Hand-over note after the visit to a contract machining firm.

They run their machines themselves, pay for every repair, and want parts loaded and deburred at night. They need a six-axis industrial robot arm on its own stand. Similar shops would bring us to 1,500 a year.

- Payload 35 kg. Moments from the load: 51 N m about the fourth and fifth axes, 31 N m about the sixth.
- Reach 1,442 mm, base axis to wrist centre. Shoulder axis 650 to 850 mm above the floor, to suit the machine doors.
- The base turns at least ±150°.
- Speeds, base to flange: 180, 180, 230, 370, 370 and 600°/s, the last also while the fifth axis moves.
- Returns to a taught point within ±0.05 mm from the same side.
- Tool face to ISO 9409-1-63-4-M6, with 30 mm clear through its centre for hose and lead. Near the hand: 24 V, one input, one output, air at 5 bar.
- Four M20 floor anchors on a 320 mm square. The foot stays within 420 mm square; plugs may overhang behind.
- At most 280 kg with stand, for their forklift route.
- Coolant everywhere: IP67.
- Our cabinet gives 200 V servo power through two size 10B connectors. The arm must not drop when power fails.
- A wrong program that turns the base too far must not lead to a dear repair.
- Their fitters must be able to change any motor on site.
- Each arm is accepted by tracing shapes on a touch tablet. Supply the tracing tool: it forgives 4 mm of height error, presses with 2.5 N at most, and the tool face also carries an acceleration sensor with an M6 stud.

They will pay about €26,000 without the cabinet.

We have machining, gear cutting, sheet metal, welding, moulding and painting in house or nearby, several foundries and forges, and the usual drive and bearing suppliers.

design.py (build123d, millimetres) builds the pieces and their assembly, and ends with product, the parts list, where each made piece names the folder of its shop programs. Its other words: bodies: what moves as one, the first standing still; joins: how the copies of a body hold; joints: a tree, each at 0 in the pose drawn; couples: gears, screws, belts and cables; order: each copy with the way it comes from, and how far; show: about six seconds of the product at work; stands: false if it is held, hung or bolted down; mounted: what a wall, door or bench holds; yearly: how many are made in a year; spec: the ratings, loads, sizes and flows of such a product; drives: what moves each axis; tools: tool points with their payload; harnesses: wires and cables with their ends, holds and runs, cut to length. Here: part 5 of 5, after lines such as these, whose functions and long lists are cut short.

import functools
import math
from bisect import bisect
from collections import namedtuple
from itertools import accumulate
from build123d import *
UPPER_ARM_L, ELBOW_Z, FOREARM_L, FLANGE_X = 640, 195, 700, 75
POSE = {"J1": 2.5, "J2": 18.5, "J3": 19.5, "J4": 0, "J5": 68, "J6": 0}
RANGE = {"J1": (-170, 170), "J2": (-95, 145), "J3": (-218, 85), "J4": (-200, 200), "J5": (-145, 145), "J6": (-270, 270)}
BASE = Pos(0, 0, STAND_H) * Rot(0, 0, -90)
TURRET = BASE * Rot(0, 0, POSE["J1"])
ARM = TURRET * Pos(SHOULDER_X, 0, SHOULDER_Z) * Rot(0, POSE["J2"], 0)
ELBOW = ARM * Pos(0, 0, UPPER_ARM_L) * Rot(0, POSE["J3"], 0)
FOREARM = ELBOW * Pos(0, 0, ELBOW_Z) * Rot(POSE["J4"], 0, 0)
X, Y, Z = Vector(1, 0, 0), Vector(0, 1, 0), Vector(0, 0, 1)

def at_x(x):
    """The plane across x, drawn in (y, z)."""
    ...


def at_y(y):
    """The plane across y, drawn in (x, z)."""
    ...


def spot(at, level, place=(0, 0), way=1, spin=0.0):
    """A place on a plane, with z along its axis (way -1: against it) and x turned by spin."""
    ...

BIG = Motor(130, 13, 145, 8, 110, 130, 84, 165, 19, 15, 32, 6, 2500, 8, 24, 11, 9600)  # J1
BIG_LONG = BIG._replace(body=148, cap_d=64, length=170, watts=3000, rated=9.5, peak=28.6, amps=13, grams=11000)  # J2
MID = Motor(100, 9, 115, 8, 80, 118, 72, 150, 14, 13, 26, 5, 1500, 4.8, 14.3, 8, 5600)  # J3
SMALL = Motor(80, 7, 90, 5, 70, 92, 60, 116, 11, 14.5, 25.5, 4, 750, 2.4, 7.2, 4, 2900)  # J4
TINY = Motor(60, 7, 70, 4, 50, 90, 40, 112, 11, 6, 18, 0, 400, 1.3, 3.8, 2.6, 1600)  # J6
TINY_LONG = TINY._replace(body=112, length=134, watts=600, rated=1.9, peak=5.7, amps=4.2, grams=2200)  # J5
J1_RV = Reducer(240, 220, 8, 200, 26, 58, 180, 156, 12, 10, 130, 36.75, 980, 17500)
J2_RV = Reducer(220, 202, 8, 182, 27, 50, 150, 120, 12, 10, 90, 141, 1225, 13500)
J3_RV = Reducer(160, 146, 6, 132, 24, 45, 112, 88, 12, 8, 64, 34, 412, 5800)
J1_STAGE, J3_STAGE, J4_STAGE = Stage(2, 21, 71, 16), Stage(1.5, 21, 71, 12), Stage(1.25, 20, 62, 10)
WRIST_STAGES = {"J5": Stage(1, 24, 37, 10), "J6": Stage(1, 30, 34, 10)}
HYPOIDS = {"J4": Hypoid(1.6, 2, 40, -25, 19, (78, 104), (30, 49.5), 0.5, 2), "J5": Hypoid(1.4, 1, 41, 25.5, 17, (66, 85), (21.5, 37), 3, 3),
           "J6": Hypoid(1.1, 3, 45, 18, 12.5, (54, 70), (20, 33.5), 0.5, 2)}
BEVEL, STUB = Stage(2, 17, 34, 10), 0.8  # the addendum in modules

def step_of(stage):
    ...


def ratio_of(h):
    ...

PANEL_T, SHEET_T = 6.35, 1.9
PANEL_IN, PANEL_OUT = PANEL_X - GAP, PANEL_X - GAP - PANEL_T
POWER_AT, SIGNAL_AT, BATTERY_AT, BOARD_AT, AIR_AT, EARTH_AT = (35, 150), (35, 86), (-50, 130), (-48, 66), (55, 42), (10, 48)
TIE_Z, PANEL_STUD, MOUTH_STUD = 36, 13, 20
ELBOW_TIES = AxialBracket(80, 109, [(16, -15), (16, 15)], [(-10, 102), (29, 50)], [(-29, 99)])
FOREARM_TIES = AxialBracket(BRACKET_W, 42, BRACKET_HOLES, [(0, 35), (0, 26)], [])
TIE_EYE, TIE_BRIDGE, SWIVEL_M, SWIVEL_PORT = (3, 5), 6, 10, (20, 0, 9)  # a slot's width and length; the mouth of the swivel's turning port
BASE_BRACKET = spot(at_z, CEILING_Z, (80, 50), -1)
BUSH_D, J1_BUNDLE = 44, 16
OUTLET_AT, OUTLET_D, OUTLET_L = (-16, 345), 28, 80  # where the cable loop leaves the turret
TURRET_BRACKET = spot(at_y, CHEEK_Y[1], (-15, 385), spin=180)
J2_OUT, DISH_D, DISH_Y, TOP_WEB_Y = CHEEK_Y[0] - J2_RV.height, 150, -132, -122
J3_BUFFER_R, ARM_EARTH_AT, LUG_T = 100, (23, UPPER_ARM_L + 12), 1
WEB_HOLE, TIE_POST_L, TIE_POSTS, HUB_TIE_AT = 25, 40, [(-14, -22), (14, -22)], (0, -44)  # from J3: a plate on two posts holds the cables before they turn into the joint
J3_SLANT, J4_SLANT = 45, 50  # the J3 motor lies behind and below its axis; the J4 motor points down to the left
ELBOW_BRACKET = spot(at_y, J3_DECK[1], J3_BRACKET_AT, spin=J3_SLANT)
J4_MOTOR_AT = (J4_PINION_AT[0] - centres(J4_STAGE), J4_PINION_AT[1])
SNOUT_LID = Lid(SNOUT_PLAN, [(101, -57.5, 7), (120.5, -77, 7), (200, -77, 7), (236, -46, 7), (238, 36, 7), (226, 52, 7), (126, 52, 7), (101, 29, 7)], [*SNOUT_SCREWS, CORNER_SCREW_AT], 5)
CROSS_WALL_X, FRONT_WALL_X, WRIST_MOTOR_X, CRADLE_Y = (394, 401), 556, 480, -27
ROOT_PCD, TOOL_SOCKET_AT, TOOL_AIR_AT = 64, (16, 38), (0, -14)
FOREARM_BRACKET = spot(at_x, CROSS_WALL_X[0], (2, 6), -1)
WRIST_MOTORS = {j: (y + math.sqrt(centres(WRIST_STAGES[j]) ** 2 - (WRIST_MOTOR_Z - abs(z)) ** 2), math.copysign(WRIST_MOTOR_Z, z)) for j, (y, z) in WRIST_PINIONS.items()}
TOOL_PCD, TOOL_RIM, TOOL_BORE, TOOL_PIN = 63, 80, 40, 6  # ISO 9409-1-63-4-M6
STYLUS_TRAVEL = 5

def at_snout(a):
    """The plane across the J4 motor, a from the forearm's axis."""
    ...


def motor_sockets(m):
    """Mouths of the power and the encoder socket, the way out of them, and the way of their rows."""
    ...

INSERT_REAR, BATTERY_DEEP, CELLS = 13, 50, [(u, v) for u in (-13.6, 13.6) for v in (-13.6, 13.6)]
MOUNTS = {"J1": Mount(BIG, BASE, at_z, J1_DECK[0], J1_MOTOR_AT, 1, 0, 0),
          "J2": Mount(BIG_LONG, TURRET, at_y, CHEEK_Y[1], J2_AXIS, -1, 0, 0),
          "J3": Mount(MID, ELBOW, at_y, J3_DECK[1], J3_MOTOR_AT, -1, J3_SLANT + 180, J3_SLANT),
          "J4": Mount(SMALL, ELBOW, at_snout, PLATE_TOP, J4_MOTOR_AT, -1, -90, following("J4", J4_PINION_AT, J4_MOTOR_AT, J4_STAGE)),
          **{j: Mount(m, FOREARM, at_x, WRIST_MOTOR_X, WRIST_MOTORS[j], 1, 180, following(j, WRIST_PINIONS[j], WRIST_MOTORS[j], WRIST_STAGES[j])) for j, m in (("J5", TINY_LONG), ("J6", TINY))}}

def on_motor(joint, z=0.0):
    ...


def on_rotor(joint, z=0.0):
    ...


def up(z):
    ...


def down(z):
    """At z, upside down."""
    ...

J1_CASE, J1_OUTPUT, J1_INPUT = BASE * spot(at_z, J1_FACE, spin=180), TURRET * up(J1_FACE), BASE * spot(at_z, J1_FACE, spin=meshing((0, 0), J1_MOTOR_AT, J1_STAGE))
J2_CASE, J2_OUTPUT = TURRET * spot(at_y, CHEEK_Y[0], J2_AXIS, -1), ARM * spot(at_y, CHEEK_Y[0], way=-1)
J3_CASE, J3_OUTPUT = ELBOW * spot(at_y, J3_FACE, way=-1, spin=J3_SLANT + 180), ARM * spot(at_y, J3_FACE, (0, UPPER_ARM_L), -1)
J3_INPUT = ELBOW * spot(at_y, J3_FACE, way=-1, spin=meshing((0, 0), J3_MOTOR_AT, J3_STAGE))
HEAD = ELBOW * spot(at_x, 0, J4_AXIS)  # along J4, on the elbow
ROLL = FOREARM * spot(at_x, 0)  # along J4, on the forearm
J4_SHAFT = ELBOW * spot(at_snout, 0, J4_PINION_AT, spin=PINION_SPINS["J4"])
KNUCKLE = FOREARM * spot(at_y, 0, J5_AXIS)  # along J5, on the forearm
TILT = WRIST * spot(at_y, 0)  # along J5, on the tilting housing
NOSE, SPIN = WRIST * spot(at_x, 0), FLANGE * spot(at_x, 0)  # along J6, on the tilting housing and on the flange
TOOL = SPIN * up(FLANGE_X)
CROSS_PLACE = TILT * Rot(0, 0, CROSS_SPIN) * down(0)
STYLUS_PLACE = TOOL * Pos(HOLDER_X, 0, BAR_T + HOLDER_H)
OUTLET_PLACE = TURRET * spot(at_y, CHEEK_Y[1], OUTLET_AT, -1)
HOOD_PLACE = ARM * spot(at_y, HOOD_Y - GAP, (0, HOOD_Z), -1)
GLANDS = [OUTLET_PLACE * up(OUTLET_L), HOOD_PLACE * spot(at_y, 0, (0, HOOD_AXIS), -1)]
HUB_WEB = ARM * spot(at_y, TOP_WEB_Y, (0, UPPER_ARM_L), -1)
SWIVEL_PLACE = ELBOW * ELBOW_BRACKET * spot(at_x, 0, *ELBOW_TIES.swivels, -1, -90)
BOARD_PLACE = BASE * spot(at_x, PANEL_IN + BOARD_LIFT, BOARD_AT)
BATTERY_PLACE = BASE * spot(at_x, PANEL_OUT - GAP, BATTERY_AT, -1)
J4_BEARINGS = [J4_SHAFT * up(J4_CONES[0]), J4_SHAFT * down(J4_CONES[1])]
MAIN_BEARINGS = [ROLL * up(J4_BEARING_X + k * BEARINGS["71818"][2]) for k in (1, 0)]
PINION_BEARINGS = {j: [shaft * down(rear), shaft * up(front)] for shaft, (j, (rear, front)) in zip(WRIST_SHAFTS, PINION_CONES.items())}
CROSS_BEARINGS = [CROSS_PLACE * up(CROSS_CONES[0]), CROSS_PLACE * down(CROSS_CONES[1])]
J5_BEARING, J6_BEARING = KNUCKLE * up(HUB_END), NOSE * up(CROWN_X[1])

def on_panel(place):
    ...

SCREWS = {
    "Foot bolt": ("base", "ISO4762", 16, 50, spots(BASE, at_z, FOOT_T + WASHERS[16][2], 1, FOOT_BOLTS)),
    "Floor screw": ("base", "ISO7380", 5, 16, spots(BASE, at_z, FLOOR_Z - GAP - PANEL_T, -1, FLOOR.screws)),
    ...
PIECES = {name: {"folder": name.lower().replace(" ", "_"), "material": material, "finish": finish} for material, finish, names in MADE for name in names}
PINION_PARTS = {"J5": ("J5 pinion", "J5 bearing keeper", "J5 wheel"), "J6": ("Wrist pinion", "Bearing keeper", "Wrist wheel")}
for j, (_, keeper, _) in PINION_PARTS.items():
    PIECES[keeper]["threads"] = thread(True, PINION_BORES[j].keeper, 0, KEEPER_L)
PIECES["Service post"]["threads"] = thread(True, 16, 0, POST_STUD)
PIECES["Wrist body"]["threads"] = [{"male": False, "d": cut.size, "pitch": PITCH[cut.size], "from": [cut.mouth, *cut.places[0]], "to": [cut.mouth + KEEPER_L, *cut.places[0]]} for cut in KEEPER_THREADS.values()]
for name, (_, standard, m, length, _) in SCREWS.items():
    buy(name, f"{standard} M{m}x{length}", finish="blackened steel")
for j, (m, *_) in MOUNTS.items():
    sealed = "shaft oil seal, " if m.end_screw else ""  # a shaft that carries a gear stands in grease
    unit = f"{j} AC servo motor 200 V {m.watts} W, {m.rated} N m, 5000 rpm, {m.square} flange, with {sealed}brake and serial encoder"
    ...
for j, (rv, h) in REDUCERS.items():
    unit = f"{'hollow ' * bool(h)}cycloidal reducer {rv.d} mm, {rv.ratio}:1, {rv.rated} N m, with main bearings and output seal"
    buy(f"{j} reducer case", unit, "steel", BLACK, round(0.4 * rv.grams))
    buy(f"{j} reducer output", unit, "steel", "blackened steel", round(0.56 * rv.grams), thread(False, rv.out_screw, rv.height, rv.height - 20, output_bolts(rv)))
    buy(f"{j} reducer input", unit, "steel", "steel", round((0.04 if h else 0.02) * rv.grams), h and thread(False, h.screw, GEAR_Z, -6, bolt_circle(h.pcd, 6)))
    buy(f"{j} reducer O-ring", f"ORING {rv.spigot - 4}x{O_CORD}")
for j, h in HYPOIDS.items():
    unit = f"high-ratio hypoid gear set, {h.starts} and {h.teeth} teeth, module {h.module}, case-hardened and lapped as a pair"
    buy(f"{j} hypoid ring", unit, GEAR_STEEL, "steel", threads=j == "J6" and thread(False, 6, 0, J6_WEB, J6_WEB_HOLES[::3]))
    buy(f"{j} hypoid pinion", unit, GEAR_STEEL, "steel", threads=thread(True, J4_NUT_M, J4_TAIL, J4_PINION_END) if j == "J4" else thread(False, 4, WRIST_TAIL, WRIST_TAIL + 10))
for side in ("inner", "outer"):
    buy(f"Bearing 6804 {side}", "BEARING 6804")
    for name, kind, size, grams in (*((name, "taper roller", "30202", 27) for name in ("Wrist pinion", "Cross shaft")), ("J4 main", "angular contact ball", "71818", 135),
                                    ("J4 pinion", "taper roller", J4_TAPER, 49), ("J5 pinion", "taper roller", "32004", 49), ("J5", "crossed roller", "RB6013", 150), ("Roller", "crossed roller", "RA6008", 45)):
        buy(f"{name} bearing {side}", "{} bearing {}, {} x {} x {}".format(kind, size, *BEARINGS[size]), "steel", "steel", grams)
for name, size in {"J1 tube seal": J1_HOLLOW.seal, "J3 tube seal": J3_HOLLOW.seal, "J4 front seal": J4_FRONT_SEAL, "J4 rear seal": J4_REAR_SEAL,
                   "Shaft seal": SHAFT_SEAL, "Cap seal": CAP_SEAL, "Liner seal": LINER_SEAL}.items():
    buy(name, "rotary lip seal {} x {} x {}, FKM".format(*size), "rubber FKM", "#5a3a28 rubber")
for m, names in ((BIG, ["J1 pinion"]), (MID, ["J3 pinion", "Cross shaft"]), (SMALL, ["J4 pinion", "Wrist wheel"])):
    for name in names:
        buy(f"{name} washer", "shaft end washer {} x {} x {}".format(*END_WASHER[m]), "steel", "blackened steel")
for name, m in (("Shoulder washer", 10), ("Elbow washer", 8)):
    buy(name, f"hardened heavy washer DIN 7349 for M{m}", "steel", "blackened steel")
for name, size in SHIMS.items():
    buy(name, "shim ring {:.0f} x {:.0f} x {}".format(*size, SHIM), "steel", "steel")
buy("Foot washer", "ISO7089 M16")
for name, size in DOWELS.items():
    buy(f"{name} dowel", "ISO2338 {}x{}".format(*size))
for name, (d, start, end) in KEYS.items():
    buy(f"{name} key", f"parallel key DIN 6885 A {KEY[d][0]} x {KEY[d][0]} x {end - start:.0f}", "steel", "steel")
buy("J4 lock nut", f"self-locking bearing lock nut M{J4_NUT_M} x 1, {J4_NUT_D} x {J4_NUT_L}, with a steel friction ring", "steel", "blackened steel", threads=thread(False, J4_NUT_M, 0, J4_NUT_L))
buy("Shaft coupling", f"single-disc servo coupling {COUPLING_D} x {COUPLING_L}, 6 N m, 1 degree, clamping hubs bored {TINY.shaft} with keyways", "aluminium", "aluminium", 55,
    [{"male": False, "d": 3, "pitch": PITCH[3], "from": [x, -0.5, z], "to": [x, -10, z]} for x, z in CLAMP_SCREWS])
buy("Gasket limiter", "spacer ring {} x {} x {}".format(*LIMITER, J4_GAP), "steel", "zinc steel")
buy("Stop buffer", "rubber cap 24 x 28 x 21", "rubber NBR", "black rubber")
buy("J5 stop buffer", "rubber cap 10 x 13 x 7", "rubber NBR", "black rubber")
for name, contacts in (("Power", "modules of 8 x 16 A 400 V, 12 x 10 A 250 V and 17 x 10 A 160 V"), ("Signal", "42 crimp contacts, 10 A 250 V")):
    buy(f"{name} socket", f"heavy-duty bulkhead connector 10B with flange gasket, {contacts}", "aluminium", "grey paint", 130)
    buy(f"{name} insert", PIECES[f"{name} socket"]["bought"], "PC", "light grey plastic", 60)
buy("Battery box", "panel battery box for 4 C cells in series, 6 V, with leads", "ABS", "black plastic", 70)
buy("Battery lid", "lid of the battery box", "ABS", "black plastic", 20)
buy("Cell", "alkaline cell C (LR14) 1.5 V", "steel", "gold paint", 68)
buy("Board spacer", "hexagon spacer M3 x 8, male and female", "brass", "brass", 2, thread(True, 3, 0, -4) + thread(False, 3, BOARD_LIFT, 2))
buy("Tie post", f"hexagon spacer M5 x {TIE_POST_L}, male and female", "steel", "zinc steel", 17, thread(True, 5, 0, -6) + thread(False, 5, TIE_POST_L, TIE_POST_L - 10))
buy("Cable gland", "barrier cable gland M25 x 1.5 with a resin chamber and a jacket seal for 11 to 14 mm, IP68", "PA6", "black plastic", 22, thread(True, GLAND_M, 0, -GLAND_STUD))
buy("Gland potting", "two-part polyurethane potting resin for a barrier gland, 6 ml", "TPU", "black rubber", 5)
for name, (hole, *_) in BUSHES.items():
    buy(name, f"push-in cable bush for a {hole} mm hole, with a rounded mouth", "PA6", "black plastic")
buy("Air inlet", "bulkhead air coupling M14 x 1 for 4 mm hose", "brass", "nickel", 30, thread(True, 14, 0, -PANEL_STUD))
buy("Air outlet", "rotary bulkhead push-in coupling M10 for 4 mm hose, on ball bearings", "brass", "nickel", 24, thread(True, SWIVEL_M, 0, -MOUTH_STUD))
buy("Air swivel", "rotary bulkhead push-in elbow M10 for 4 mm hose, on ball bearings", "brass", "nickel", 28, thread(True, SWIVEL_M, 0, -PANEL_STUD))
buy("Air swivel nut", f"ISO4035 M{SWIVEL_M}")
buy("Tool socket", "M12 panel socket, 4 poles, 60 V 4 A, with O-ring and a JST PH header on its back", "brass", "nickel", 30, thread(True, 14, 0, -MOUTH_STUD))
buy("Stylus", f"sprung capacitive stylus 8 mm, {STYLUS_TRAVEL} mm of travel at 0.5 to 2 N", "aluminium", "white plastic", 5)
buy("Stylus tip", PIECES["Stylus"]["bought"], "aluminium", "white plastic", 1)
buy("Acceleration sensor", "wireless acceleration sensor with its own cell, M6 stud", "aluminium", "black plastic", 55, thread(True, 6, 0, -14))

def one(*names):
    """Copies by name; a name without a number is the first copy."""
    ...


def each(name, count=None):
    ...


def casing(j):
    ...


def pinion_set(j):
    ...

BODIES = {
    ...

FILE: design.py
    "turret": ["Turret", "J1 reducer output", "Wide cable tube", "Tube bush", "Turret boot", "J2 reducer case", "J2 reducer O-ring", *casing("J2"), "J2 motor O-ring",
               "Cable outlet", "Cable gland", "Gland potting", "Cable bracket-2", "Output dowel", "Shoulder gasket", "Shoulder cover"],
    "upper arm": ["Upper arm", "J2 reducer output", "J3 reducer output", "Narrow cable tube", *each("Stop buffer", 2), "Hood gasket", "Cable hood", "Cable gland-2", "Gland potting-2", "Arm gasket", "Arm cover",
                  "Web bush", "J3 tube bush", *each("Tie post", 2), "Tie plate",
                  *each("Output dowel", 3)[1:], *each("Shoulder washer", J2_RV.out_count), *each("Elbow washer", J3_RV.out_count)],
    "elbow": ["Elbow housing", "J3 reducer case", "J3 reducer O-ring", "J3 tube seal", *casing("J3"), "J3 motor O-ring", "J3 gasket", "J3 motor cover", "Elbow bracket", "Air swivel", "Air swivel nut",
              *each("J4 main bearing outer", 2), "Forearm ring", "J4 front seal", "J4 rear seal", "Rear gasket", "Elbow rear cover", "J4 cartridge", *each("J4 pinion bearing outer", 2),
              *each("J4 bearing shim", 2), *each("Plate dowel", 2), "J4 motor plate", *casing("J4"), "J4 motor O-ring", "J4 gasket", *each("Gasket limiter", len(SNOUT_LID.screws)), "J4 motor cover"],
    "forearm": ["Forearm", "J4 spindle", *each("J4 main bearing inner", 2), "J4 hypoid ring", *each("Spindle dowel", 4), "J4 spindle shim",
                "Wide cable tube-2", "Tube bush-2", "Forearm bracket", "Tool socket", "Air outlet", "Motor bracket", *each("Bracket dowel", 2),
                *casing("J5"), *casing("J6"), "Forearm gasket", "Forearm cover", *each("Shaft seal", 2), *each("Bearing 6804 outer", 2), *each("Wrist dowel", 2), "Wrist body",
                "J5 bearing outer", *each("J5 bearing shim", 2), "J5 bearing cap", "Cap seal",
                "J5 stop buffer", "Wrist gasket", "Wrist cover"],
    "wrist": ["Tilting housing", "J5 hub", *each("Hub dowel", 2), "J5 hypoid ring", "J5 bearing inner", "Inner ring shim", *each("Cross shaft bearing outer", 2), "Roller bearing outer",
              *each("Roller bearing shim", 2), "Bearing cap", "Cap seal-2", "Wrist liner"],
    "flange": ["Tool flange", "Bevel wheel", "Liner seal", "Roller bearing inner", "Inner ring shim-2", "Tool dowel", "Tool bracket", "Stylus holder", "Stylus", "Acceleration sensor"],
    "stylus tip": ["Stylus tip"],
    "J1 input": ["J1 reducer input", "J1 centre gear"], "J1 rotor": pinion_set("J1"), "J2 rotor": ["J2 rotor", "J2 reducer input"],
    "J3 input": ["J3 reducer input", "J3 centre gear"], "J3 rotor": pinion_set("J3"),
    "J4 pinion shaft": ["J4 hypoid pinion", "J4 pinion shim", *each("J4 pinion bearing inner", 2), "J4 pinion spacer", "J4 wheel", "J4 wheel key", "J4 lock nut"], "J4 rotor": pinion_set("J4"),
    "cross shaft": ["Cross shaft", "J6 hypoid ring", *each("Gear shim", 2), *each("Cross shaft bearing inner", 2), "Cross shaft spacer", "Cross shaft key", "Cross shaft washer"]}
for k, (j, (name, keeper, wheel)) in enumerate(PINION_PARTS.items(), 1):
    BODIES["forearm"] += [*each(f"{name} bearing outer", 2), f"{name} shim", keeper]
    BODIES[f"{j} pinion shaft"] = [f"{j} hypoid pinion", *each(f"{name} bearing inner", 2), wheel, f"Wrist wheel washer-{k}"]
    BODIES[f"{j} rotor"] = [f"{j} rotor", f"Shaft coupling-{k}", f"{j} drive shaft", f"Drive shaft key-{k}", f"Bearing 6804 inner-{k}"]
BODIES = {body: one(*names) + [copy for name in SCREWS if SCREWS[name][0] == body for copy in each(name)] for body, names in BODIES.items()}

# Seals and bushes are drawn at their fitted size, and dowels without their m6 excess
# Flange sealant closes the metal joints (wrist body, bearing caps, J5 hub, tool flange, forearm ring, J4 motor plate, spindle, reducer outputs); it is no join here
PRESSED = {"Stand top": each("Foot dowel", 2), "Base": ["J1 tube seal"], "J1 reducer output": ["Wide cable tube", "Output dowel-1"], "Wide cable tube": ["Tube bush"],
           "Turret": ["Turret boot", "Cable outlet"], "J2 reducer output": ["Output dowel-2"], "J3 reducer output": ["Narrow cable tube", "Output dowel-3"],
           "Upper arm": ["Web bush"], "Narrow cable tube": ["J3 tube bush"],
           "Elbow housing": ["J3 tube seal", "J4 rear seal", *each("Plate dowel", 2)], "Forearm ring": ["J4 front seal"],
           "J4 spindle": ["Wide cable tube-2", *each("J4 main bearing inner", 2), *each("Spindle dowel", 4)], "Wide cable tube-2": ["Tube bush-2"],
           "J4 cartridge": each("J4 pinion bearing outer", 2), "J4 hypoid pinion": each("J4 pinion bearing inner", 2),
           "Forearm": [*each("Shaft seal", 2), *each("Bearing 6804 outer", 2), *each("Wrist dowel", 2), *each("Bracket dowel", 2)],
           "J5 drive shaft": ["Bearing 6804 inner-1"], "J6 drive shaft": ["Bearing 6804 inner-2"],
           "J5 hypoid pinion": each("J5 pinion bearing inner", 2), "J6 hypoid pinion": each("Wrist pinion bearing inner", 2),
           "J5 hub": [*each("Cross shaft bearing outer", 2), *each("Hub dowel", 2), "J5 hypoid ring"], "Cross shaft": [*each("Cross shaft bearing inner", 2), "J6 hypoid ring"],
           "J5 bearing cap": ["Cap seal-1"], "Bearing cap": ["Cap seal-2"], "Tilting housing": ["Wrist liner"], "Bevel wheel": ["Liner seal"],
           "Tool flange": ["Tool dowel"], "Stylus holder": ["Stylus"], "Stop bolt-1": ["Stop buffer-1"], "Stop bolt-2": ["Stop buffer-2"], "J5 stop bolt": ["J5 stop buffer"]}
JOINS = [[*one(piece, host), "press"] for host, pieces in PRESSED.items() for piece in pieces] + [[*one("Stand column", plate), "weld"] for plate in ("Stand foot", "Stand top")]
JOINS.append([*one("Stop pin", "Base"), "glue"])  # retaining compound
JOINS += [[potting, gland, "glue"] for potting, gland in zip(each("Gland potting", 2), each("Cable gland", 2))]
JOINS += [[*one(f"Shaft coupling-{k}", f"{j} {shaft}"), "clamp"] for k, j in enumerate(WRIST_MOTORS, 1) for shaft in ("rotor", "drive shaft")]


def point(place, *local):
    return [round(v, 3) for v in (place * Pos(*local)).position]


def way(place, *local):
    return [round(v, 6) for v in (place * Pos(*(local or Z))).position - place.position]


def hinge(name, on, moves, place, axis=Z):
    limits = {"range": [end - POSE[name] for end in RANGE[name]]} if name in RANGE else {}
    return {"name": name, "type": "hinge", "on": on, "moves": moves, "at": point(place), "axis": way(place, *axis), **limits}

# The ranges are the controller's. The hard stops of J1, J2, J3 and J5 stand 1 to 3 degrees beyond them; J4 and J6 turn more than once round and have none.
JOINTS = [hinge("J1", "base", "turret", J1_OUTPUT * up(20)), hinge("J2", "turret", "upper arm", J2_OUTPUT * up(20), -Z), hinge("J3", "upper arm", "elbow", J3_OUTPUT * up(20), -Z),
          hinge("J4", "elbow", "forearm", MAIN_BEARINGS[0]), hinge("J5", "forearm", "wrist", J5_BEARING * up(4)), hinge("J6", "wrist", "flange", J6_BEARING * up(4)),
          *(hinge(body, on, body, place, axis) for body, on, place, axis in (
              ("J1 input", "base", J1_INPUT, Z), ("J1 rotor", "base", on_rotor("J1"), Z), ("J2 rotor", "turret", on_rotor("J2"), -Z),
              ("J3 input", "elbow", J3_INPUT, -Z), ("J3 rotor", "elbow", on_rotor("J3"), -Z),
              ("J4 pinion shaft", "elbow", J4_BEARINGS[0], Z), ("J4 rotor", "elbow", on_rotor("J4"), -Z),
              ("J5 pinion shaft", "forearm", PINION_BEARINGS["J5"][1], Z), ("J5 rotor", "forearm", on_rotor("J5"), Z), ("cross shaft", "wrist", CROSS_BEARINGS[1], Z),
              ("J6 pinion shaft", "forearm", PINION_BEARINGS["J6"][1], Z), ("J6 rotor", "forearm", on_rotor("J6"), Z))),
          {"name": "stylus", "type": "slide", "on": "flange", "moves": "stylus tip", "at": point(STYLUS_PLACE), "axis": way(STYLUS_PLACE, *-Z), "range": [0, STYLUS_TRAVEL], "holds_by": "load"}]


def couple(follows, drive, ratio, follower, driver, **more):
    return {"follows": follows, "drive": drive, "ratio": ratio, "between": one(follower, driver), **more}


# The J6 pinion also turns with J5, by its hypoid ratio; a couple has one driver, so only the drive's "with" says so
COUPLES = [couple("J1 input", "J1", -J1_RV.ratio, "J1 reducer input", "J1 reducer output", unit=True), couple("J1 rotor", "J1 input", -step_of(J1_STAGE), "J1 pinion", "J1 centre gear"),
           couple("J2 rotor", "J2", J2_RV.ratio, "J2 reducer input", "J2 reducer output", unit=True),
           couple("J3 input", "J3", J3_RV.ratio, "J3 reducer input", "J3 reducer case", unit=True), couple("J3 rotor", "J3 input", -step_of(J3_STAGE), "J3 pinion", "J3 centre gear"),
           couple("J4 pinion shaft", "J4", -ratio_of(HYPOIDS["J4"]), "J4 hypoid pinion", "J4 hypoid ring"), couple("J4 rotor", "J4 pinion shaft", -step_of(J4_STAGE), "J4 pinion", "J4 wheel"),
           couple("J5 pinion shaft", "J5", ratio_of(HYPOIDS["J5"]), "J5 hypoid pinion", "J5 hypoid ring"), couple("J5 rotor", "J5 pinion shaft", -step_of(WRIST_STAGES["J5"]), "J5 drive shaft", "J5 wheel"),
           couple("cross shaft", "J6", step_of(BEVEL), "Cross shaft", "Bevel wheel"),
           couple("J6 pinion shaft", "cross shaft", -ratio_of(HYPOIDS["J6"]), "J6 hypoid pinion", "J6 hypoid ring"), couple("J6 rotor", "J6 pinion shaft", -step_of(WRIST_STAGES["J6"]), "J6 drive shaft", "Wrist wheel")]

# Each axis: overall ratio, efficiency, degrees a second, and how many times the rated torque its amplifier gives.
GEARING = {"J1": (J1_RV.ratio * step_of(J1_STAGE), 0.8, 205, 2.5), "J2": (J2_RV.ratio, 0.85, 205, 2.2), "J3": (J3_RV.ratio * step_of(J3_STAGE), 0.79, 260, 2.36),
           "J4": (ratio_of(HYPOIDS["J4"]) * step_of(J4_STAGE), 0.75, 415, 2.5), "J5": (ratio_of(HYPOIDS["J5"]) * step_of(WRIST_STAGES["J5"]), 0.63, 415, 2),
           "J6": (ratio_of(HYPOIDS["J6"]) * step_of(WRIST_STAGES["J6"]) * step_of(BEVEL), 0.77, 880, 2.5)}
DRIVES = [{"joint": j, "by": one(f"{j} stator", f"{j} rotor"), "rated": int(MOUNTS[j].motor.rated * ratio * share), "peak": int(times * MOUNTS[j].motor.rated * ratio * share),
           "speed": speed, "brake": True, **({"with": "J5"} if j == "J6" else {})} for j, (ratio, share, speed, times) in GEARING.items()]

# ---------------------------------------------------------------- Order of assembly


def first(*names):
    return {"put": one(*names)}


def put(place, travel, *names):
    """Comes along the place's z; from the other side if travel is negative."""
    return {"put": one(*names), "from": way(place, 0, 0, math.copysign(1, travel)), "travel": abs(travel)}


def screw_in(name, travel=None):
    return put(SCREWS[name][4][0], travel or SCREWS[name][3] + 10, *each(name))


def plug_in(name):
    """One by one, since each comes from its own side."""
    return [put(place, 20, copy) for place, copy in zip(SCREWS[name][4], each(name))]


def key_in(place, copy, travel):
    """Along the shaft, then down into its seat."""
    return {"put": one(copy), "path": [way(place, 4, 0, 0), way(place, 0, 0, travel)]}


def group(name, *steps):
    return {"group": name, "steps": list(steps)}


def rings(name, k=1):
    return f"{name} inner-{k}", f"{name} outer-{k}"


def close(place, travel, gasket_name, cover, screw):
    return put(place, travel, gasket_name), put(place, travel, cover), screw_in(screw)


def fit_motor(j, travel):
    place, geared = on_motor(j), j != "J2"
    pinion = [put(place, 30, f"{j} pinion"), put(place, 10, f"{j} pinion washer"), screw_in(f"{j} pinion screw")] if geared else []
    return group(f"{j} motor", first(*casing(j), f"{j} rotor"), put(place, 45, f"{j} motor O-ring"), *pinion), put(place, -travel, f"@{j} motor"), screw_in(f"{j} motor screw", 200)


def fit_reducer(j, place, tube=None):
    hollow = [put(place, -30, f"{j} centre gear"), screw_in(f"{j} gear screw"), put(place, 130, tube)] if tube else []
    return (group(f"{j} reducer", first(*(f"{j} reducer {part}" for part in ("case", "output", "input"))), put(place, -40, f"{j} reducer O-ring"), put(place, 30, f"Output dowel-{j[1]}"), *hollow),
            put(place, 140, f"@{j} reducer"), screw_in(f"{j} case screw", 80))


def fit_wrist_pinion(j):
    name, keeper, _ = PINION_PARTS[j]
    return (put(ROLL, -100, f"{name} shim"),
            group(f"{j} pinion", first(f"{j} hypoid pinion"), put(ROLL, -50, *rings(f"{name} bearing")), put(ROLL, 50, *rings(f"{name} bearing", 2))),
            put(ROLL, -120, f"@{j} pinion"), put(ROLL, -40, keeper))


REAR, SIDE, SNOUT_WAY = on_panel((0, 0)), FOREARM * spot(at_y, 0, way=-1), ELBOW * spot(at_snout, 0)
ORDER = [
    first("Base"), put(BASE, 100, "J1 tube seal"), put(BASE, -200, "Cable bracket"), screw_in("Base bracket screw", 200), *fit_motor("J1", 240), *fit_reducer("J1", J1_CASE, "Wide cable tube"),
    put(BASE, -200, "Tube bush"), put(BASE, 100, "Stop pin"), screw_in("J1 grease plug", 60),
    put(TURRET, 50, "Turret"), screw_in("Turret bolt", 300), screw_in("Saddle bolt", 300), put(on_motor("J2"), -230, "Shoulder gasket"), put(TURRET, 40, "Turret boot"), put(OUTLET_PLACE, 40, "Cable outlet"),
    put(on_motor("J2"), -60, "Cable bracket-2"), screw_in("Turret bracket screw", 60),
    *fit_reducer("J2", J2_CASE), *fit_motor("J2", 180), screw_in("J2 grease plug", 200),
    group("arm", first("Upper arm"), screw_in("Stop bolt"), screw_in("Arm earth screw", 80), put(HUB_WEB, 80, "Web bush", *each("Tie post", 2)), put(J2_OUTPUT, -40, *each("Stop buffer", 2))),
    put(J2_OUTPUT, 100, "@arm"), put(J2_OUTPUT, 50, *each("Shoulder washer", J2_RV.out_count)), screw_in("Shoulder bolt", 80),
    group("elbow unit", first("Elbow housing"), put(J3_CASE, 80, "J3 tube seal"), *fit_reducer("J3", J3_CASE, "Narrow cable tube")),
    put(J3_OUTPUT, -80, "@elbow unit"), put(J3_OUTPUT, 80, *each("Elbow washer", J3_RV.out_count)), screw_in("Elbow bolt", 100), put(HUB_WEB, 40, "Tie plate"), screw_in("Tie plate screw", 40),
    screw_in("J3 grease plug", 100), put(J3_OUTPUT, -100, "J3 tube bush"),
    group("elbow ties", first("Elbow bracket"), put(SWIVEL_PLACE, 20, "Air swivel"), put(SWIVEL_PLACE, -30, "Air swivel nut")),
    put(J3_OUTPUT, -100, "@elbow ties"), screw_in("Elbow bracket screw", 120), *fit_motor("J3", 130),
    group("spindle", first("J4 spindle"), put(ROLL, -20, *each("Spindle dowel", 2)), put(ROLL, 20, *each("Spindle dowel", 4)[2:]), put(ROLL, -40, "J4 spindle shim"),
          *(put(ROLL, -40, *rings("J4 main bearing", k)) for k in (1, 2)), put(ROLL, -20, "J4 hypoid ring"), screw_in("J4 gear screw"), put(ROLL, 130, "Wide cable tube-2")),
    put(HEAD, 50, "J4 bearing shim-1"), put(HEAD, 100, "@spindle"), put(HEAD, 50, "J4 bearing shim-2"), put(HEAD, 50, "Forearm ring"), screw_in("Ring screw", 50), put(HEAD, 30, "J4 front seal"),
    group("forearm unit", first("Forearm"), *({"put": copies, "path": [way(FOREARM, -aback, 0, 0), way(FOREARM, 0, -140, 0)]} for copies, aback in ((one("Forearm bracket"), 10), (each("Forearm bracket screw"), 55))),
          put(ROLL, 240, "Tool socket"), put(ROLL, 240, "Air outlet"), put(ROLL, 30, *each("Shaft seal", 2), *each("Wrist dowel", 2)), screw_in("Beam plug")),
    put(ROLL, 40, "@forearm unit"), screw_in("Root bolt", 220), put(HEAD, -110, "J4 rear seal"), put(HEAD, -110, "Tube bush-2"),
    group("J4 shaft", first("J4 hypoid pinion"), key_in(J4_SHAFT, "J4 wheel key", 30)),  # the key passes through the bearings
    group("cartridge", first("J4 cartridge"), put(J4_SHAFT, -20, *rings("J4 pinion bearing")), put(J4_SHAFT, 20, "J4 pinion spacer"), put(J4_SHAFT, 20, *rings("J4 pinion bearing", 2)),
          put(J4_SHAFT, -10, "J4 pinion shim"), put(J4_SHAFT, -55, "@J4 shaft")),
    {**put(SNOUT_WAY, 90, "@cartridge"), "lead": math.pi * HYPOIDS["J4"].module * HYPOIDS["J4"].starts, "at": point(J4_SHAFT)},
    screw_in("Cartridge screw", 50), put(SNOUT_WAY, 40, "J4 wheel"), put(SNOUT_WAY, 30, "J4 lock nut"),
    put(SNOUT_WAY, 30, *each("Plate dowel", 2)), put(SNOUT_WAY, 100, "J4 motor plate"), screw_in("Plate screw"), screw_in("Plate grease plug"), *fit_motor("J4", 100), screw_in("J4 grease plug"),
    group("wrist motors", first("Motor bracket"), *(step for j in WRIST_MOTORS for step in (put(ROLL, -40, *casing(j), f"{j} rotor"), screw_in(f"{j} motor screw", 130))),
          *(step for k, j in enumerate(WRIST_MOTORS, 1) for step in (group(f"{j} coupling", first(f"Shaft coupling-{k}"), screw_in(f"{j} shaft screw")), put(ROLL, 40, f"@{j} coupling")))),
    # Each drive shaft runs in its bearing and hinges in its coupling, whose front hub is clamped last, through the side opening.
    put(SIDE, 90, *each("Bracket dowel", 2)), put(SIDE, 100, "@wrist motors"), screw_in("Motor bracket screw", 90),
    *(step for k, j in enumerate(WRIST_MOTORS, 1) for step in (
        group(f"{j} shaft", first(f"{j} drive shaft"), put(ROLL, -90, *rings("Bearing 6804", k)), put(on_rotor(j) * spot(at_x, 0), 20, f"Drive shaft key-{k}")), put(ROLL, 100, f"@{j} shaft"))),
    group("wrist unit", first("Wrist body"), *fit_wrist_pinion("J5"), put(KNUCKLE, 50, "J5 bearing shim-1"),
          group("hub", first("J5 hub"), put(TILT, 40, *each("Hub dowel", 2)), put(TILT, -30, "Inner ring shim"), put(TILT, -30, *rings("J5 bearing")), put(TILT, -30, "J5 hypoid ring"),
                put(TILT, 20, *rings("Cross shaft bearing")), put(TILT, -30, "Cross shaft spacer"), put(TILT, -20, *rings("Cross shaft bearing", 2)), put(TILT, 20, "Gear shim-1"), put(TILT, 60, "Cross shaft"),
                put(TILT, -30, "Gear shim-2"), key_in(CROSS_PLACE, "Cross shaft key", 30)),
          put(TILT, 80, "@hub"), put(KNUCKLE, 50, "J5 bearing shim-2"), put(KNUCKLE, 50, "J5 bearing cap"), screw_in("J5 cap screw"), screw_in("J5 stop bolt"), put(KNUCKLE, 20, "J5 stop buffer"),
          put(KNUCKLE, 50, "Cap seal"),
          group("hand", first("Tilting housing"), put(NOSE, 60, "Wrist liner"), group("crown", first("Bevel wheel"), put(NOSE, -20, "Liner seal")), put(NOSE, 60, "@crown"),
                put(NOSE, 30, "Roller bearing shim-1"), put(NOSE, 30, *rings("Roller bearing")), put(NOSE, 30, "Roller bearing shim-2"), put(NOSE, 30, "Inner ring shim-2"),
                put(NOSE, 20, "Bearing cap"), screw_in("J6 cap screw"), put(NOSE, 20, "Cap seal-2"), put(NOSE, 40, "Tool flange"), screw_in("Flange screw")),
          put(TILT, 60, "@hand"), screw_in("Hub screw", 80), *fit_wrist_pinion("J6"), screw_in("Keeper screw"),
          put(ROLL, -30, "J5 wheel", "Wrist wheel"), put(ROLL, -20, *each("Wrist wheel washer", 2)),
          screw_in("J5 wheel screw"), screw_in("J6 wheel screw"), put(TILT, -50, "J6 hypoid ring"), put(TILT, -20, "Cross shaft washer"), screw_in("Cross shaft screw", 30),
          *close(SIDE, 20, "Wrist gasket", "Wrist cover", "Wrist cover screw"), screw_in("Wrist grease plug"), *plug_in("Neck grease plug"), *plug_in("Hand grease plug")),
    put(ROLL, 40, "@wrist unit"), *({"put": each("Wrist bolt")[k:k + 2], "path": [way(FOREARM, 28, 0, 0), way(FOREARM, 0, aside, 0)]} for k, aside in ((0, 150), (2, -60))),
    group("panel", first("Connector panel"), put(REAR, 30, "Power socket", "Power insert"), put(REAR, 30, "Signal socket", "Signal insert"), screw_in("Socket screw", 40), put(REAR, 40, "Air inlet"),
          put(REAR, 40, "Battery gasket-1"), put(REAR, 70, "Battery box"), screw_in("Battery box screw"), put(REAR, 70, *each("Cell", 4)), *close(REAR, 40, "Battery gasket-2", "Battery lid", "Battery screw"), screw_in("Earth screw"),
          put(BOARD_PLACE, 20, *each("Board spacer", 4)), put(BOARD_PLACE, 60, "Encoder board"), screw_in("Board screw")),
    *close(REAR, 80, "Panel gasket", "@panel", "Panel screw"),
    # The harness goes in while the base is still open from below. Its crimped contacts are threaded through glands, jacket and hood, and the plugs' housings go on beyond them.
    # The glands are then potted; the PTFE wires are etched there, so that the resin bonds to them.
    *close(HOOD_PLACE, 30, "Hood gasket", "Cable hood", "Hood screw"), put(OUTLET_PLACE, 30, "Cable gland"), put(GLANDS[1], 30, "Cable gland-2"), {"put": each("Gland potting", 2), "in_place": "poured"},
    *close(BASE, -30, "Floor gasket", "Floor plate", "Floor screw"),
    put(on_motor("J2"), -230, "Shoulder cover"), screw_in("Shoulder cover screw"), *close(J3_OUTPUT, 30, "Arm gasket", "Arm cover", "Arm cover screw"),
    *close(on_motor("J3"), -100, "J3 gasket", "J3 motor cover", "J3 cover screw"),
    put(SNOUT_WAY, 140, "J4 gasket"), put(SNOUT_WAY, 140, *each("Gasket limiter", len(SNOUT_LID.screws))), put(SNOUT_WAY, 140, "J4 motor cover"), screw_in("J4 cover screw"), screw_in("J4 corner screw"),
    *close(HEAD, -30, "Rear gasket", "Elbow rear cover", "Rear cover screw"), *close(SIDE, 30, "Forearm gasket", "Forearm cover", "Forearm cover screw"),
    group("stand", first("Stand foot"), put(BASE, 50, "Stand column"), put(BASE, 50, "Stand top"), put(BASE, 30, *each("Foot dowel", 2)),
          *({"put": each("Service post", 4)[k:k + 2], "path": [way(BASE, 0, 0, -25), way(BASE, aside, 0, 0)]} for k, aside in ((0, -60), (2, 60)))),
    put(BASE, -50, "@stand"),
    *({"put": each(name, 4)[k::2], "path": [way(BASE, 0, 0, 60), way(BASE, 0, aside, 0)]} for name in ("Foot washer", "Foot bolt") for k, aside in enumerate((-150, 150))),
    put(TOOL, 20, "Tool dowel"), put(TOOL, 30, "Tool bracket"), screw_in("Tool screw"), put(TOOL, 30, "Acceleration sensor"), put(TOOL, 30, "Stylus holder"), screw_in("Holder screw"), put(TOOL, 40, "Stylus", "Stylus tip")]

# ---------------------------------------------------------------- Wiring
# The cabinet holds the six servo amplifiers, the brake relays and the stop circuit; its two cables end at the base's panel.
#   Motors: three phases of 200 V, 11 A (J1), 13 A (J2), 8 A (J3), 4 A (J4), 4.2 A (J5), 2.6 A (J6), each with its earth: power socket, harness "Arm".
#   Brakes: 90 V, 0.3 A each, released by the cabinet and dropped by its stop button: power socket, harness "Arm".
#   Encoders: 5 V, 0.15 A each, and one screened data pair each: signal socket, harness "Signal", encoder board, harnesses "Arm" and "J1 encoder".
#   Screens: each pair's drain wire runs from the encoder's case (pin 6) to the board, which is bonded to the panel by its spacers, and on to the signal socket.
#   Earth: from the power socket to the panel, to the upper arm, and through each motor to its link.
#   Encoder back-up: 6 V from four C cells, fused on the board: harness "Battery".
#   Tool: 24 V 0.5 A, one input, one output and air at 5 bar, to the sockets in the forearm's mouth. The hose crosses J3 and J4 beside the cables, and a rotary fitting beyond each keeps it from twisting.
AXES, TOOL_NETS = list(POSE), ["+24V", "TOOL_0V", "RI1", "RO1"]
MOTOR_WIRE = {BIG: (14, "Mega-Fit", 16), BIG_LONG: (12, "Mega-Fit", 16), MID: (16, "Mini-Fit", 24), SMALL: (20, "Mini-Fit", 24),
              TINY_LONG: (20, "Micro-Fit", 24), TINY: (20, "Micro-Fit", 24)}  # AWG of the phases, plug, AWG of the brake
STILL_PAIR, TORSION_PAIR = ("2x0.14 screened twisted pair robot cable", 2.8), ("2x0.08 screened twisted pair robot cable, thin-wall ETFE, served screen", 2)  # kind, diameter


def encoder_nets(j):
    return ["+5V", "0V", "VBAT", f"{j}_D+", f"{j}_D-", "SCREEN"]


BOARD_NETS = {"J1": ["+5V", "+5V", "0V", "0V", *(net for j in AXES for net in encoder_nets(j)[3:]), *TOOL_NETS],
              "J2": [*(net for j in AXES[1:] for net in encoder_nets(j)), *TOOL_NETS], "J3": encoder_nets("J1"), "J4": ["BAT", "0V"]}


def motor_end(j, signal):
    m, place = MOUNTS[j].motor, on_motor(j)
    *mouths, out, row = motor_sockets(m)
    return {"on": f"{j} {'encoder' if signal else 'brake'}-1", "by": f"{'Micro-Fit' if signal else MOTOR_WIRE[m][1]} 2x3", "at": point(place, *mouths[signal]),
            "out": way(place, *out), "row": way(place, *row), "keyed": "housings with different polarising keys", "fitted_in_place": j in AXES[2:], **({"exit": way(place, *-X)} if m is TINY_LONG else {})}


def insert_end(name, place, amps):
    return {"on": f"{name} socket-1", "drawn": f"{name} insert-1", "by": "heavy-duty", "amps": amps, "at": point(on_panel(place), 0, 0, -INSERT_REAR), "out": way(BASE, *X),
            "fitted_in_place": True, "keyed": "coding pins"}


def motor_wires(k, j):
    m = MOUNTS[j].motor
    cores = [(f"{j}_U", "red", m.amps), (f"{j}_V", "white", m.amps), (f"{j}_W", "black", m.amps), ("PE", "green-yellow", 0), (f"{j}_BK+", "yellow", 0.3), (f"{j}_BK-", "blue", 0.3)]
    contacts = [*(range(4 * k + 1, 4 * k + 5) if m.square == BIG.square else (3 * k + 3, 3 * k + 4, 3 * k + 5, 31 + k)), 2 * k + 21, 2 * k + 22]  # 1 to 8 are the 16 A module
    return [[net, f"power.{contacts[pin - 1]}", f"{j} power.{pin}", f"AWG{MOTOR_WIRE[m][0 if pin < 5 else 2]} PTFE flex 600 V {colour}", amps] for pin, (net, colour, amps) in enumerate(cores, 1)]


def encoder_wires(k, j):
    return [[net, f"board.{6 * k + pin}", f"{j} signal.{pin}", f"AWG26 PTFE flex {colour}", amps] for pin, net, colour, amps in zip((1, 2, 3), encoder_nets(j), ("red", "black", "orange"), (0.15, 0.15, 0.001))]


def data_pair(j, start, first_pin, end, end_pin, cable=STILL_PAIR):
    return {"kind": cable[0], "d": cable[1], "from": start, "to": end,
            "cores": [[net, str(first_pin + k), str(end_pin + k), colour, 0.02] for k, (net, colour) in enumerate(zip(encoder_nets(j)[3:], ("white", "brown", "grey")))]}


def hold(place, **by):
    return {**by, "at": point(place), "along": way(place)}


def tie(bracket, copy, d, side):
    return hold(bracket * spot(at_y, 0, (-d / 2, TIE_Z), side), tie=copy)


def axial_tie(bracket, copy, place, d, side):
    """side: 1 if the bundle lies over the bracket's foot, -1 if on its outer face."""
    return hold(bracket * Pos(SHEET_T / 2 + side * (SHEET_T + d) / 2, *place), tie=copy)


def through(frame, *places):
    return [point(frame, *p) for p in places]


KEEL_FRAME = ELBOW * Rot(0, -J3_SLANT, 0)  # x runs from the J3 motor through the J3 axis toward the head
STUD_END, J3_BUNDLE, KEEL_BUNDLE, J4_BUNDLE = CROSS_WALL_X[1] - MOUTH_STUD, 11.5, 10, 7
HARNESSES = [
    {"name": "Arm", "after": "Panel gasket-1",
     "ends": {"power": insert_end("Power", POWER_AT, 16),  # contacts 9 to 36 carry 8 A at most and are rated 10 A
              "board": {"board": "Encoder board-1", "ref": "J2"},
              "earth": {"on": "Earth screw-1", "by": "ring M5", "at": point(BASE, PANEL_IN, *EARTH_AT), "out": way(BASE, 0, 1, 0), "row": way(BASE, *X)},
              "arm earth": {"on": "Arm earth screw-1", "by": "ring M4", "at": point(ARM * spot(at_y, TOP_WEB_Y, ARM_EARTH_AT)), "out": way(ARM, *-Z), "row": way(ARM, *-Y)},
              "air in": {"on": "Air inlet-1", "by": "fitting", "at": point(on_panel(AIR_AT), 0, 0, -PANEL_STUD), "out": way(BASE, *X)},
              "swivel in": {"on": "Air swivel-1", "by": "fitting", "at": point(SWIVEL_PLACE, *SWIVEL_PORT), "out": way(SWIVEL_PLACE, *X)},
              "swivel out": {"on": "Air swivel-1", "by": "fitting", "at": point(SWIVEL_PLACE, 0, 0, -PANEL_STUD), "out": way(SWIVEL_PLACE, *-Z)},
              "air out": {"on": "Air outlet-1", "by": "fitting", "at": point(FOREARM, STUD_END, *TOOL_AIR_AT), "out": way(FOREARM, *-X)},
              "tool": {"on": "Tool socket-1", "by": "JST PH 4", "at": point(FOREARM, STUD_END, *TOOL_SOCKET_AT), "out": way(FOREARM, *-X), "row": way(FOREARM, *Y), "fitted_in_place": True},
              **{f"{j} {kind}": motor_end(j, kind == "signal") for j in AXES for kind in ("power", "signal") if (j, kind) != ("J1", "signal")}},
     "holds": {"panel fork": hold(BASE * spot(at_x, -135, (80, 62))), "base tie": tie(BASE * BASE_BRACKET, "Cable bracket-1", J1_BUNDLE, 1),
               "turret": tie(TURRET * TURRET_BRACKET, "Cable bracket-2", J1_BUNDLE, 1),
               "outlet": hold(GLANDS[0], by="Gland potting-1"), "hood": hold(GLANDS[1] * down(0), by="Gland potting-2"),
               "hub tie": hold(HUB_WEB * spot(at_y, HUB_TIE_AT[1], (HUB_TIE_AT[0], TIE_POST_L - J3_BUNDLE / 2)), tie="Tie plate-1"),
               **{name: axial_tie(ELBOW * ELBOW_BRACKET, "Elbow bracket-1", place, d, side) for name, place, d, side in zip(("J3 tie", "elbow tie"), ELBOW_TIES.ties, (J3_BUNDLE, KEEL_BUNDLE), (-1, 1))},
               **{name: axial_tie(FOREARM * FOREARM_BRACKET, "Forearm bracket-1", place, J4_BUNDLE, -1) for name, place in zip(("J4 tie", "forearm"), FOREARM_TIES.ties)},
               "J4 fork": hold(ELBOW * spot(at_snout, 110, (J4_MOTOR_AT[0], 33)))},
     "runs": [["power", 180, "panel fork"], {"via": ["board", 220, *through(BASE, (-195, -20, 70), (-185, 55, 55)), "panel fork"], "cover": "ties"}, ["air in", 155, "panel fork"],
              ["power", 150, *through(BASE, (-205, 60, 110), (-225, 45, 60)), "earth"], ["power", 145, "J1 power"],
              {"via": ["panel fork", 285, *through(BASE, (-50, 108, 80), (35, 115, 130)), "base tie"], "cover": "braid"},
              # Through J1, J3 and J4 the wires run loose, tied only at the ends of a long bight, so that each twists on its own.
              ["base tie", 680, *through(BASE, (78, -35, 138), (75, -95, 95), (45, -85, 42), (10, -30, 36), (0, 0, 90), (0, 0, 175), (0, 0, 310)), "turret"],
              ["turret", 145, *through(TURRET, (-3, -8, 435), (2, 20, 459)), "J2 power"], ["turret", 130, *through(TURRET, (-3, -5, 420), (2, 25, 439)), "J2 signal"],
              {"via": ["turret", 337, *through(TURRET, (-12, -4, 418), (-22, 25, 432), (-27, 52, 402), (-26, 34, 362), (-21, -10, 347), (OUTLET_AT[0], -55, OUTLET_AT[1])), "outlet"], "cover": "ties"},
              {"via": ["outlet", 425, *through(TURRET, (20, -200, 340), (100, -200, 400), (120, -200, 490)), "hood"], "cover": "sleeve"},
              {"via": ["hood", 420, *through(ARM, (0, -192, 248), (0, -160, 295), (0, -140, 400), (0, -156, 560)), "hub tie"], "cover": "braid"},
              ["hub tie", 110, *through(HUB_WEB, (4, -12, 33), (18, -4, 28), (29, -16, 18), (25, -18, 5)), "arm earth"],
              ["hub tie", 276, *through(HUB_WEB, (0, -10, 30), (0, 0, -10)), *through(KEEL_FRAME, (0, -30, -2)), "J3 tie"],
              ["hub tie", 288, *through(HUB_WEB, (0, -4, 36), (0, 7, -10)), *through(KEEL_FRAME, (2, -30, 7)), "swivel in"],
              ["J3 tie", 140, *through(KEEL_FRAME, (14, 106, -6), (26, 106, -34), (25, 65, -39)), "elbow tie"],
              ["swivel out", 115, *through(KEEL_FRAME, (50, 76, 5), (44, 66, -26)), "elbow tie"],
              *(["J3 tie", 170, *through(KEEL_FRAME, (10, 102, side * 15), (4, 85, side * 40), (0, 50, side * 42), (-8, 38, side * 24)), end] for end, side in (("J3 power", -1), ("J3 signal", 1))),
              {"via": ["elbow tie", 400, *through(KEEL_FRAME, (42, -4, -30)), *through(ELBOW, (74, -8, 80), (104, -10, 116), (119, 0, 145), (118, 6, 175), (120, 15, 205), (138, 30, 211)), *through(SNOUT_WAY, (148, -34, 50)), "J4 fork"], "cover": "braid"},
              ["J4 fork", 65, "J4 power"], ["J4 fork", 70, "J4 signal"],
              *(["elbow tie", length, *through(KEEL_FRAME, (42, -8, -32)), *through(ELBOW, (80, -22, 78), (120 + aside, -22, 118), (118 + aside, -16, 170), (150, 0, ELBOW_Z - aside), (240, 0, ELBOW_Z - aside)), end]
                for end, length, aside in (("J4 tie", 505, 0), ("air out", 515, 8))),
              ["J4 tie", 9, "forearm"],
              ["forearm", 115, *through(FOREARM, (386, -4, 24), (365, -8, 45), (335, -10, 35)), "J5 power"], ["forearm", 140, *through(FOREARM, (386, 0, 26), (360, 0, 46), (328, -15, 38)), "J5 signal"],
              ["forearm", 105, *through(FOREARM, (386, -10, -8), (365, -14, -28), (345, -18, -31)), "J6 power"], ["forearm", 135, *through(FOREARM, (386, -12, -6), (360, -14, -22), (332, -28, -26)), "J6 signal"],
              ["forearm", 115, *through(FOREARM, (386, -3, 20), (368, 6, 26), (348, 14, 28), (358, *TOOL_SOCKET_AT)), "tool"]],
     "wires": [["PE", "power.37", "earth.1", "AWG14 PTFE green-yellow"], ["PE", "power.38", "arm earth.1", "AWG16 PTFE flex green-yellow"],  # 37 is the frame's earth contact
               *(wire for k, j in enumerate(AXES) for wire in motor_wires(k, j)),
               *(wire for k, j in enumerate(AXES[1:]) for wire in encoder_wires(k, j)),
               *([net, f"board.{30 + pin}", f"tool.{tool_pin}", f"AWG26 PTFE flex {colour}", 0.5] for pin, (net, tool_pin, colour) in enumerate(zip(TOOL_NETS, (1, 3, 4, 2), ("brown", "blue", "black", "white")), 1))],
     "cables": [*(data_pair(j, "board", 6 * k + 4, f"{j} signal", 4, TORSION_PAIR) for k, j in enumerate(AXES[1:])),
                *({"kind": "PU hose 4x2.5", "d": 4, "from": start, "to": end} for start, end in (("air in", "swivel in"), ("swivel out", "air out")))]},
    {"name": "J1 encoder", "after": "Panel gasket-1", "ends": {"board": {"board": "Encoder board-1", "ref": "J3"}, "J1 signal": motor_end("J1", True)},
     "runs": [["board", 165, *through(BASE, (-190, -65, 75), (-172, -35, 110)), "J1 signal"]], "wires": encoder_wires(0, "J1"), "cables": [data_pair("J1", "board", 4, "J1 signal", 4)]},
    {"name": "Signal", "after": "Board screw-4", "ends": {"signal": insert_end("Signal", SIGNAL_AT, 10), "board": {"board": "Encoder board-1", "ref": "J1"}},
     "runs": [["signal", 140, *through(BASE, (-205, 15, 78), (-200, -25, 52)), "board"]],
     "wires": [[net, f"signal.{pin}", f"board.{pin}", f"AWG24 PTFE {'red' if '+' in net else 'black'}", 0.5] for pin, net in enumerate(BOARD_NETS["J1"], 1) if "_D" not in net and net != "SCREEN"],
     "cables": [data_pair(j, "signal", 3 * k + 5, "board", 3 * k + 5) for k, j in enumerate(AXES)]},
    {"name": "Battery", "after": "Board screw-4",
     "ends": {"box": {"on": "Battery box-1", "by": "lead", "at": point(BATTERY_PLACE, 0, 0, -BATTERY_DEEP), "out": way(BASE, *X), "row": way(BASE, *Y), "pitch": 2}, "board": {"board": "Encoder board-1", "ref": "J4"}},
     "runs": [["box", 110, *through(BASE, (-184, -45, 115), (-200, -32, 75)), "board"]], "wires": [["BAT", "box.1", "board.1", "AWG24 red", 0.01], ["0V", "box.2", "board.2", "AWG24 black", 0.01]]}]

product = {
    "name": "Six-axis industrial robot arm, 1442 mm reach, on its stand",
    "yearly": 1500,
    "pieces": PIECES,
    "bodies": BODIES,
    "joins": JOINS,
    "joints": JOINTS,
    "couples": COUPLES,
    "drives": DRIVES,
    "tools": [{"on": "Tool flange-1", "at": point(TOOL), "payload_kg": 35}],
    "harnesses": HARNESSES,
    "order": ORDER,
    "show": [{"move": {"J1": 4, "J2": 2, "J3": -3, "J5": 1, "J6": 4}, "seconds": 0.5},
             {"move": {"J1": 0, "J2": 5, "J3": -7, "J5": 2, "J6": 0}, "seconds": 0.5},
             {"move": {"J1": -4, "J2": 2, "J3": -3, "J5": 1, "J6": -4}, "seconds": 0.5},
             {"move": {"J1": 0, "J2": 0, "J3": 0, "J5": 0, "J6": 0}, "seconds": 0.5},
             {"move": {"J1": 60, "J2": -35, "J3": -20, "J4": 90, "J5": -30, "J6": 140}, "seconds": 1.5},
             {"move": {"J1": -55, "J2": 25, "J3": -35, "J4": -70, "J5": -10, "J6": -140}, "seconds": 2},
             {"move": {"J1": 0, "J2": 0, "J3": 0, "J4": 0, "J5": 0, "J6": 0}, "seconds": 1.5}],
    "stands": False,
    "mounted": ["Stand foot-1"],  # four M20 floor anchors belong to the site
    "spec": {"grams": 205000 + 54000,
             "volts": 200, "ip": 67,
             "loads": [{"on": "Tool flange-1", "newtons": 350, "way": [0, 0, -1], "at": point(TOOL)},
                       *({"joint": j, "newton_metres": moment} for j, moment in (("J4", 51), ("J5", 51), ("J6", 31)))],
             "mates": [["Tool flange-1", f"PCD {TOOL_PCD}"]]}}
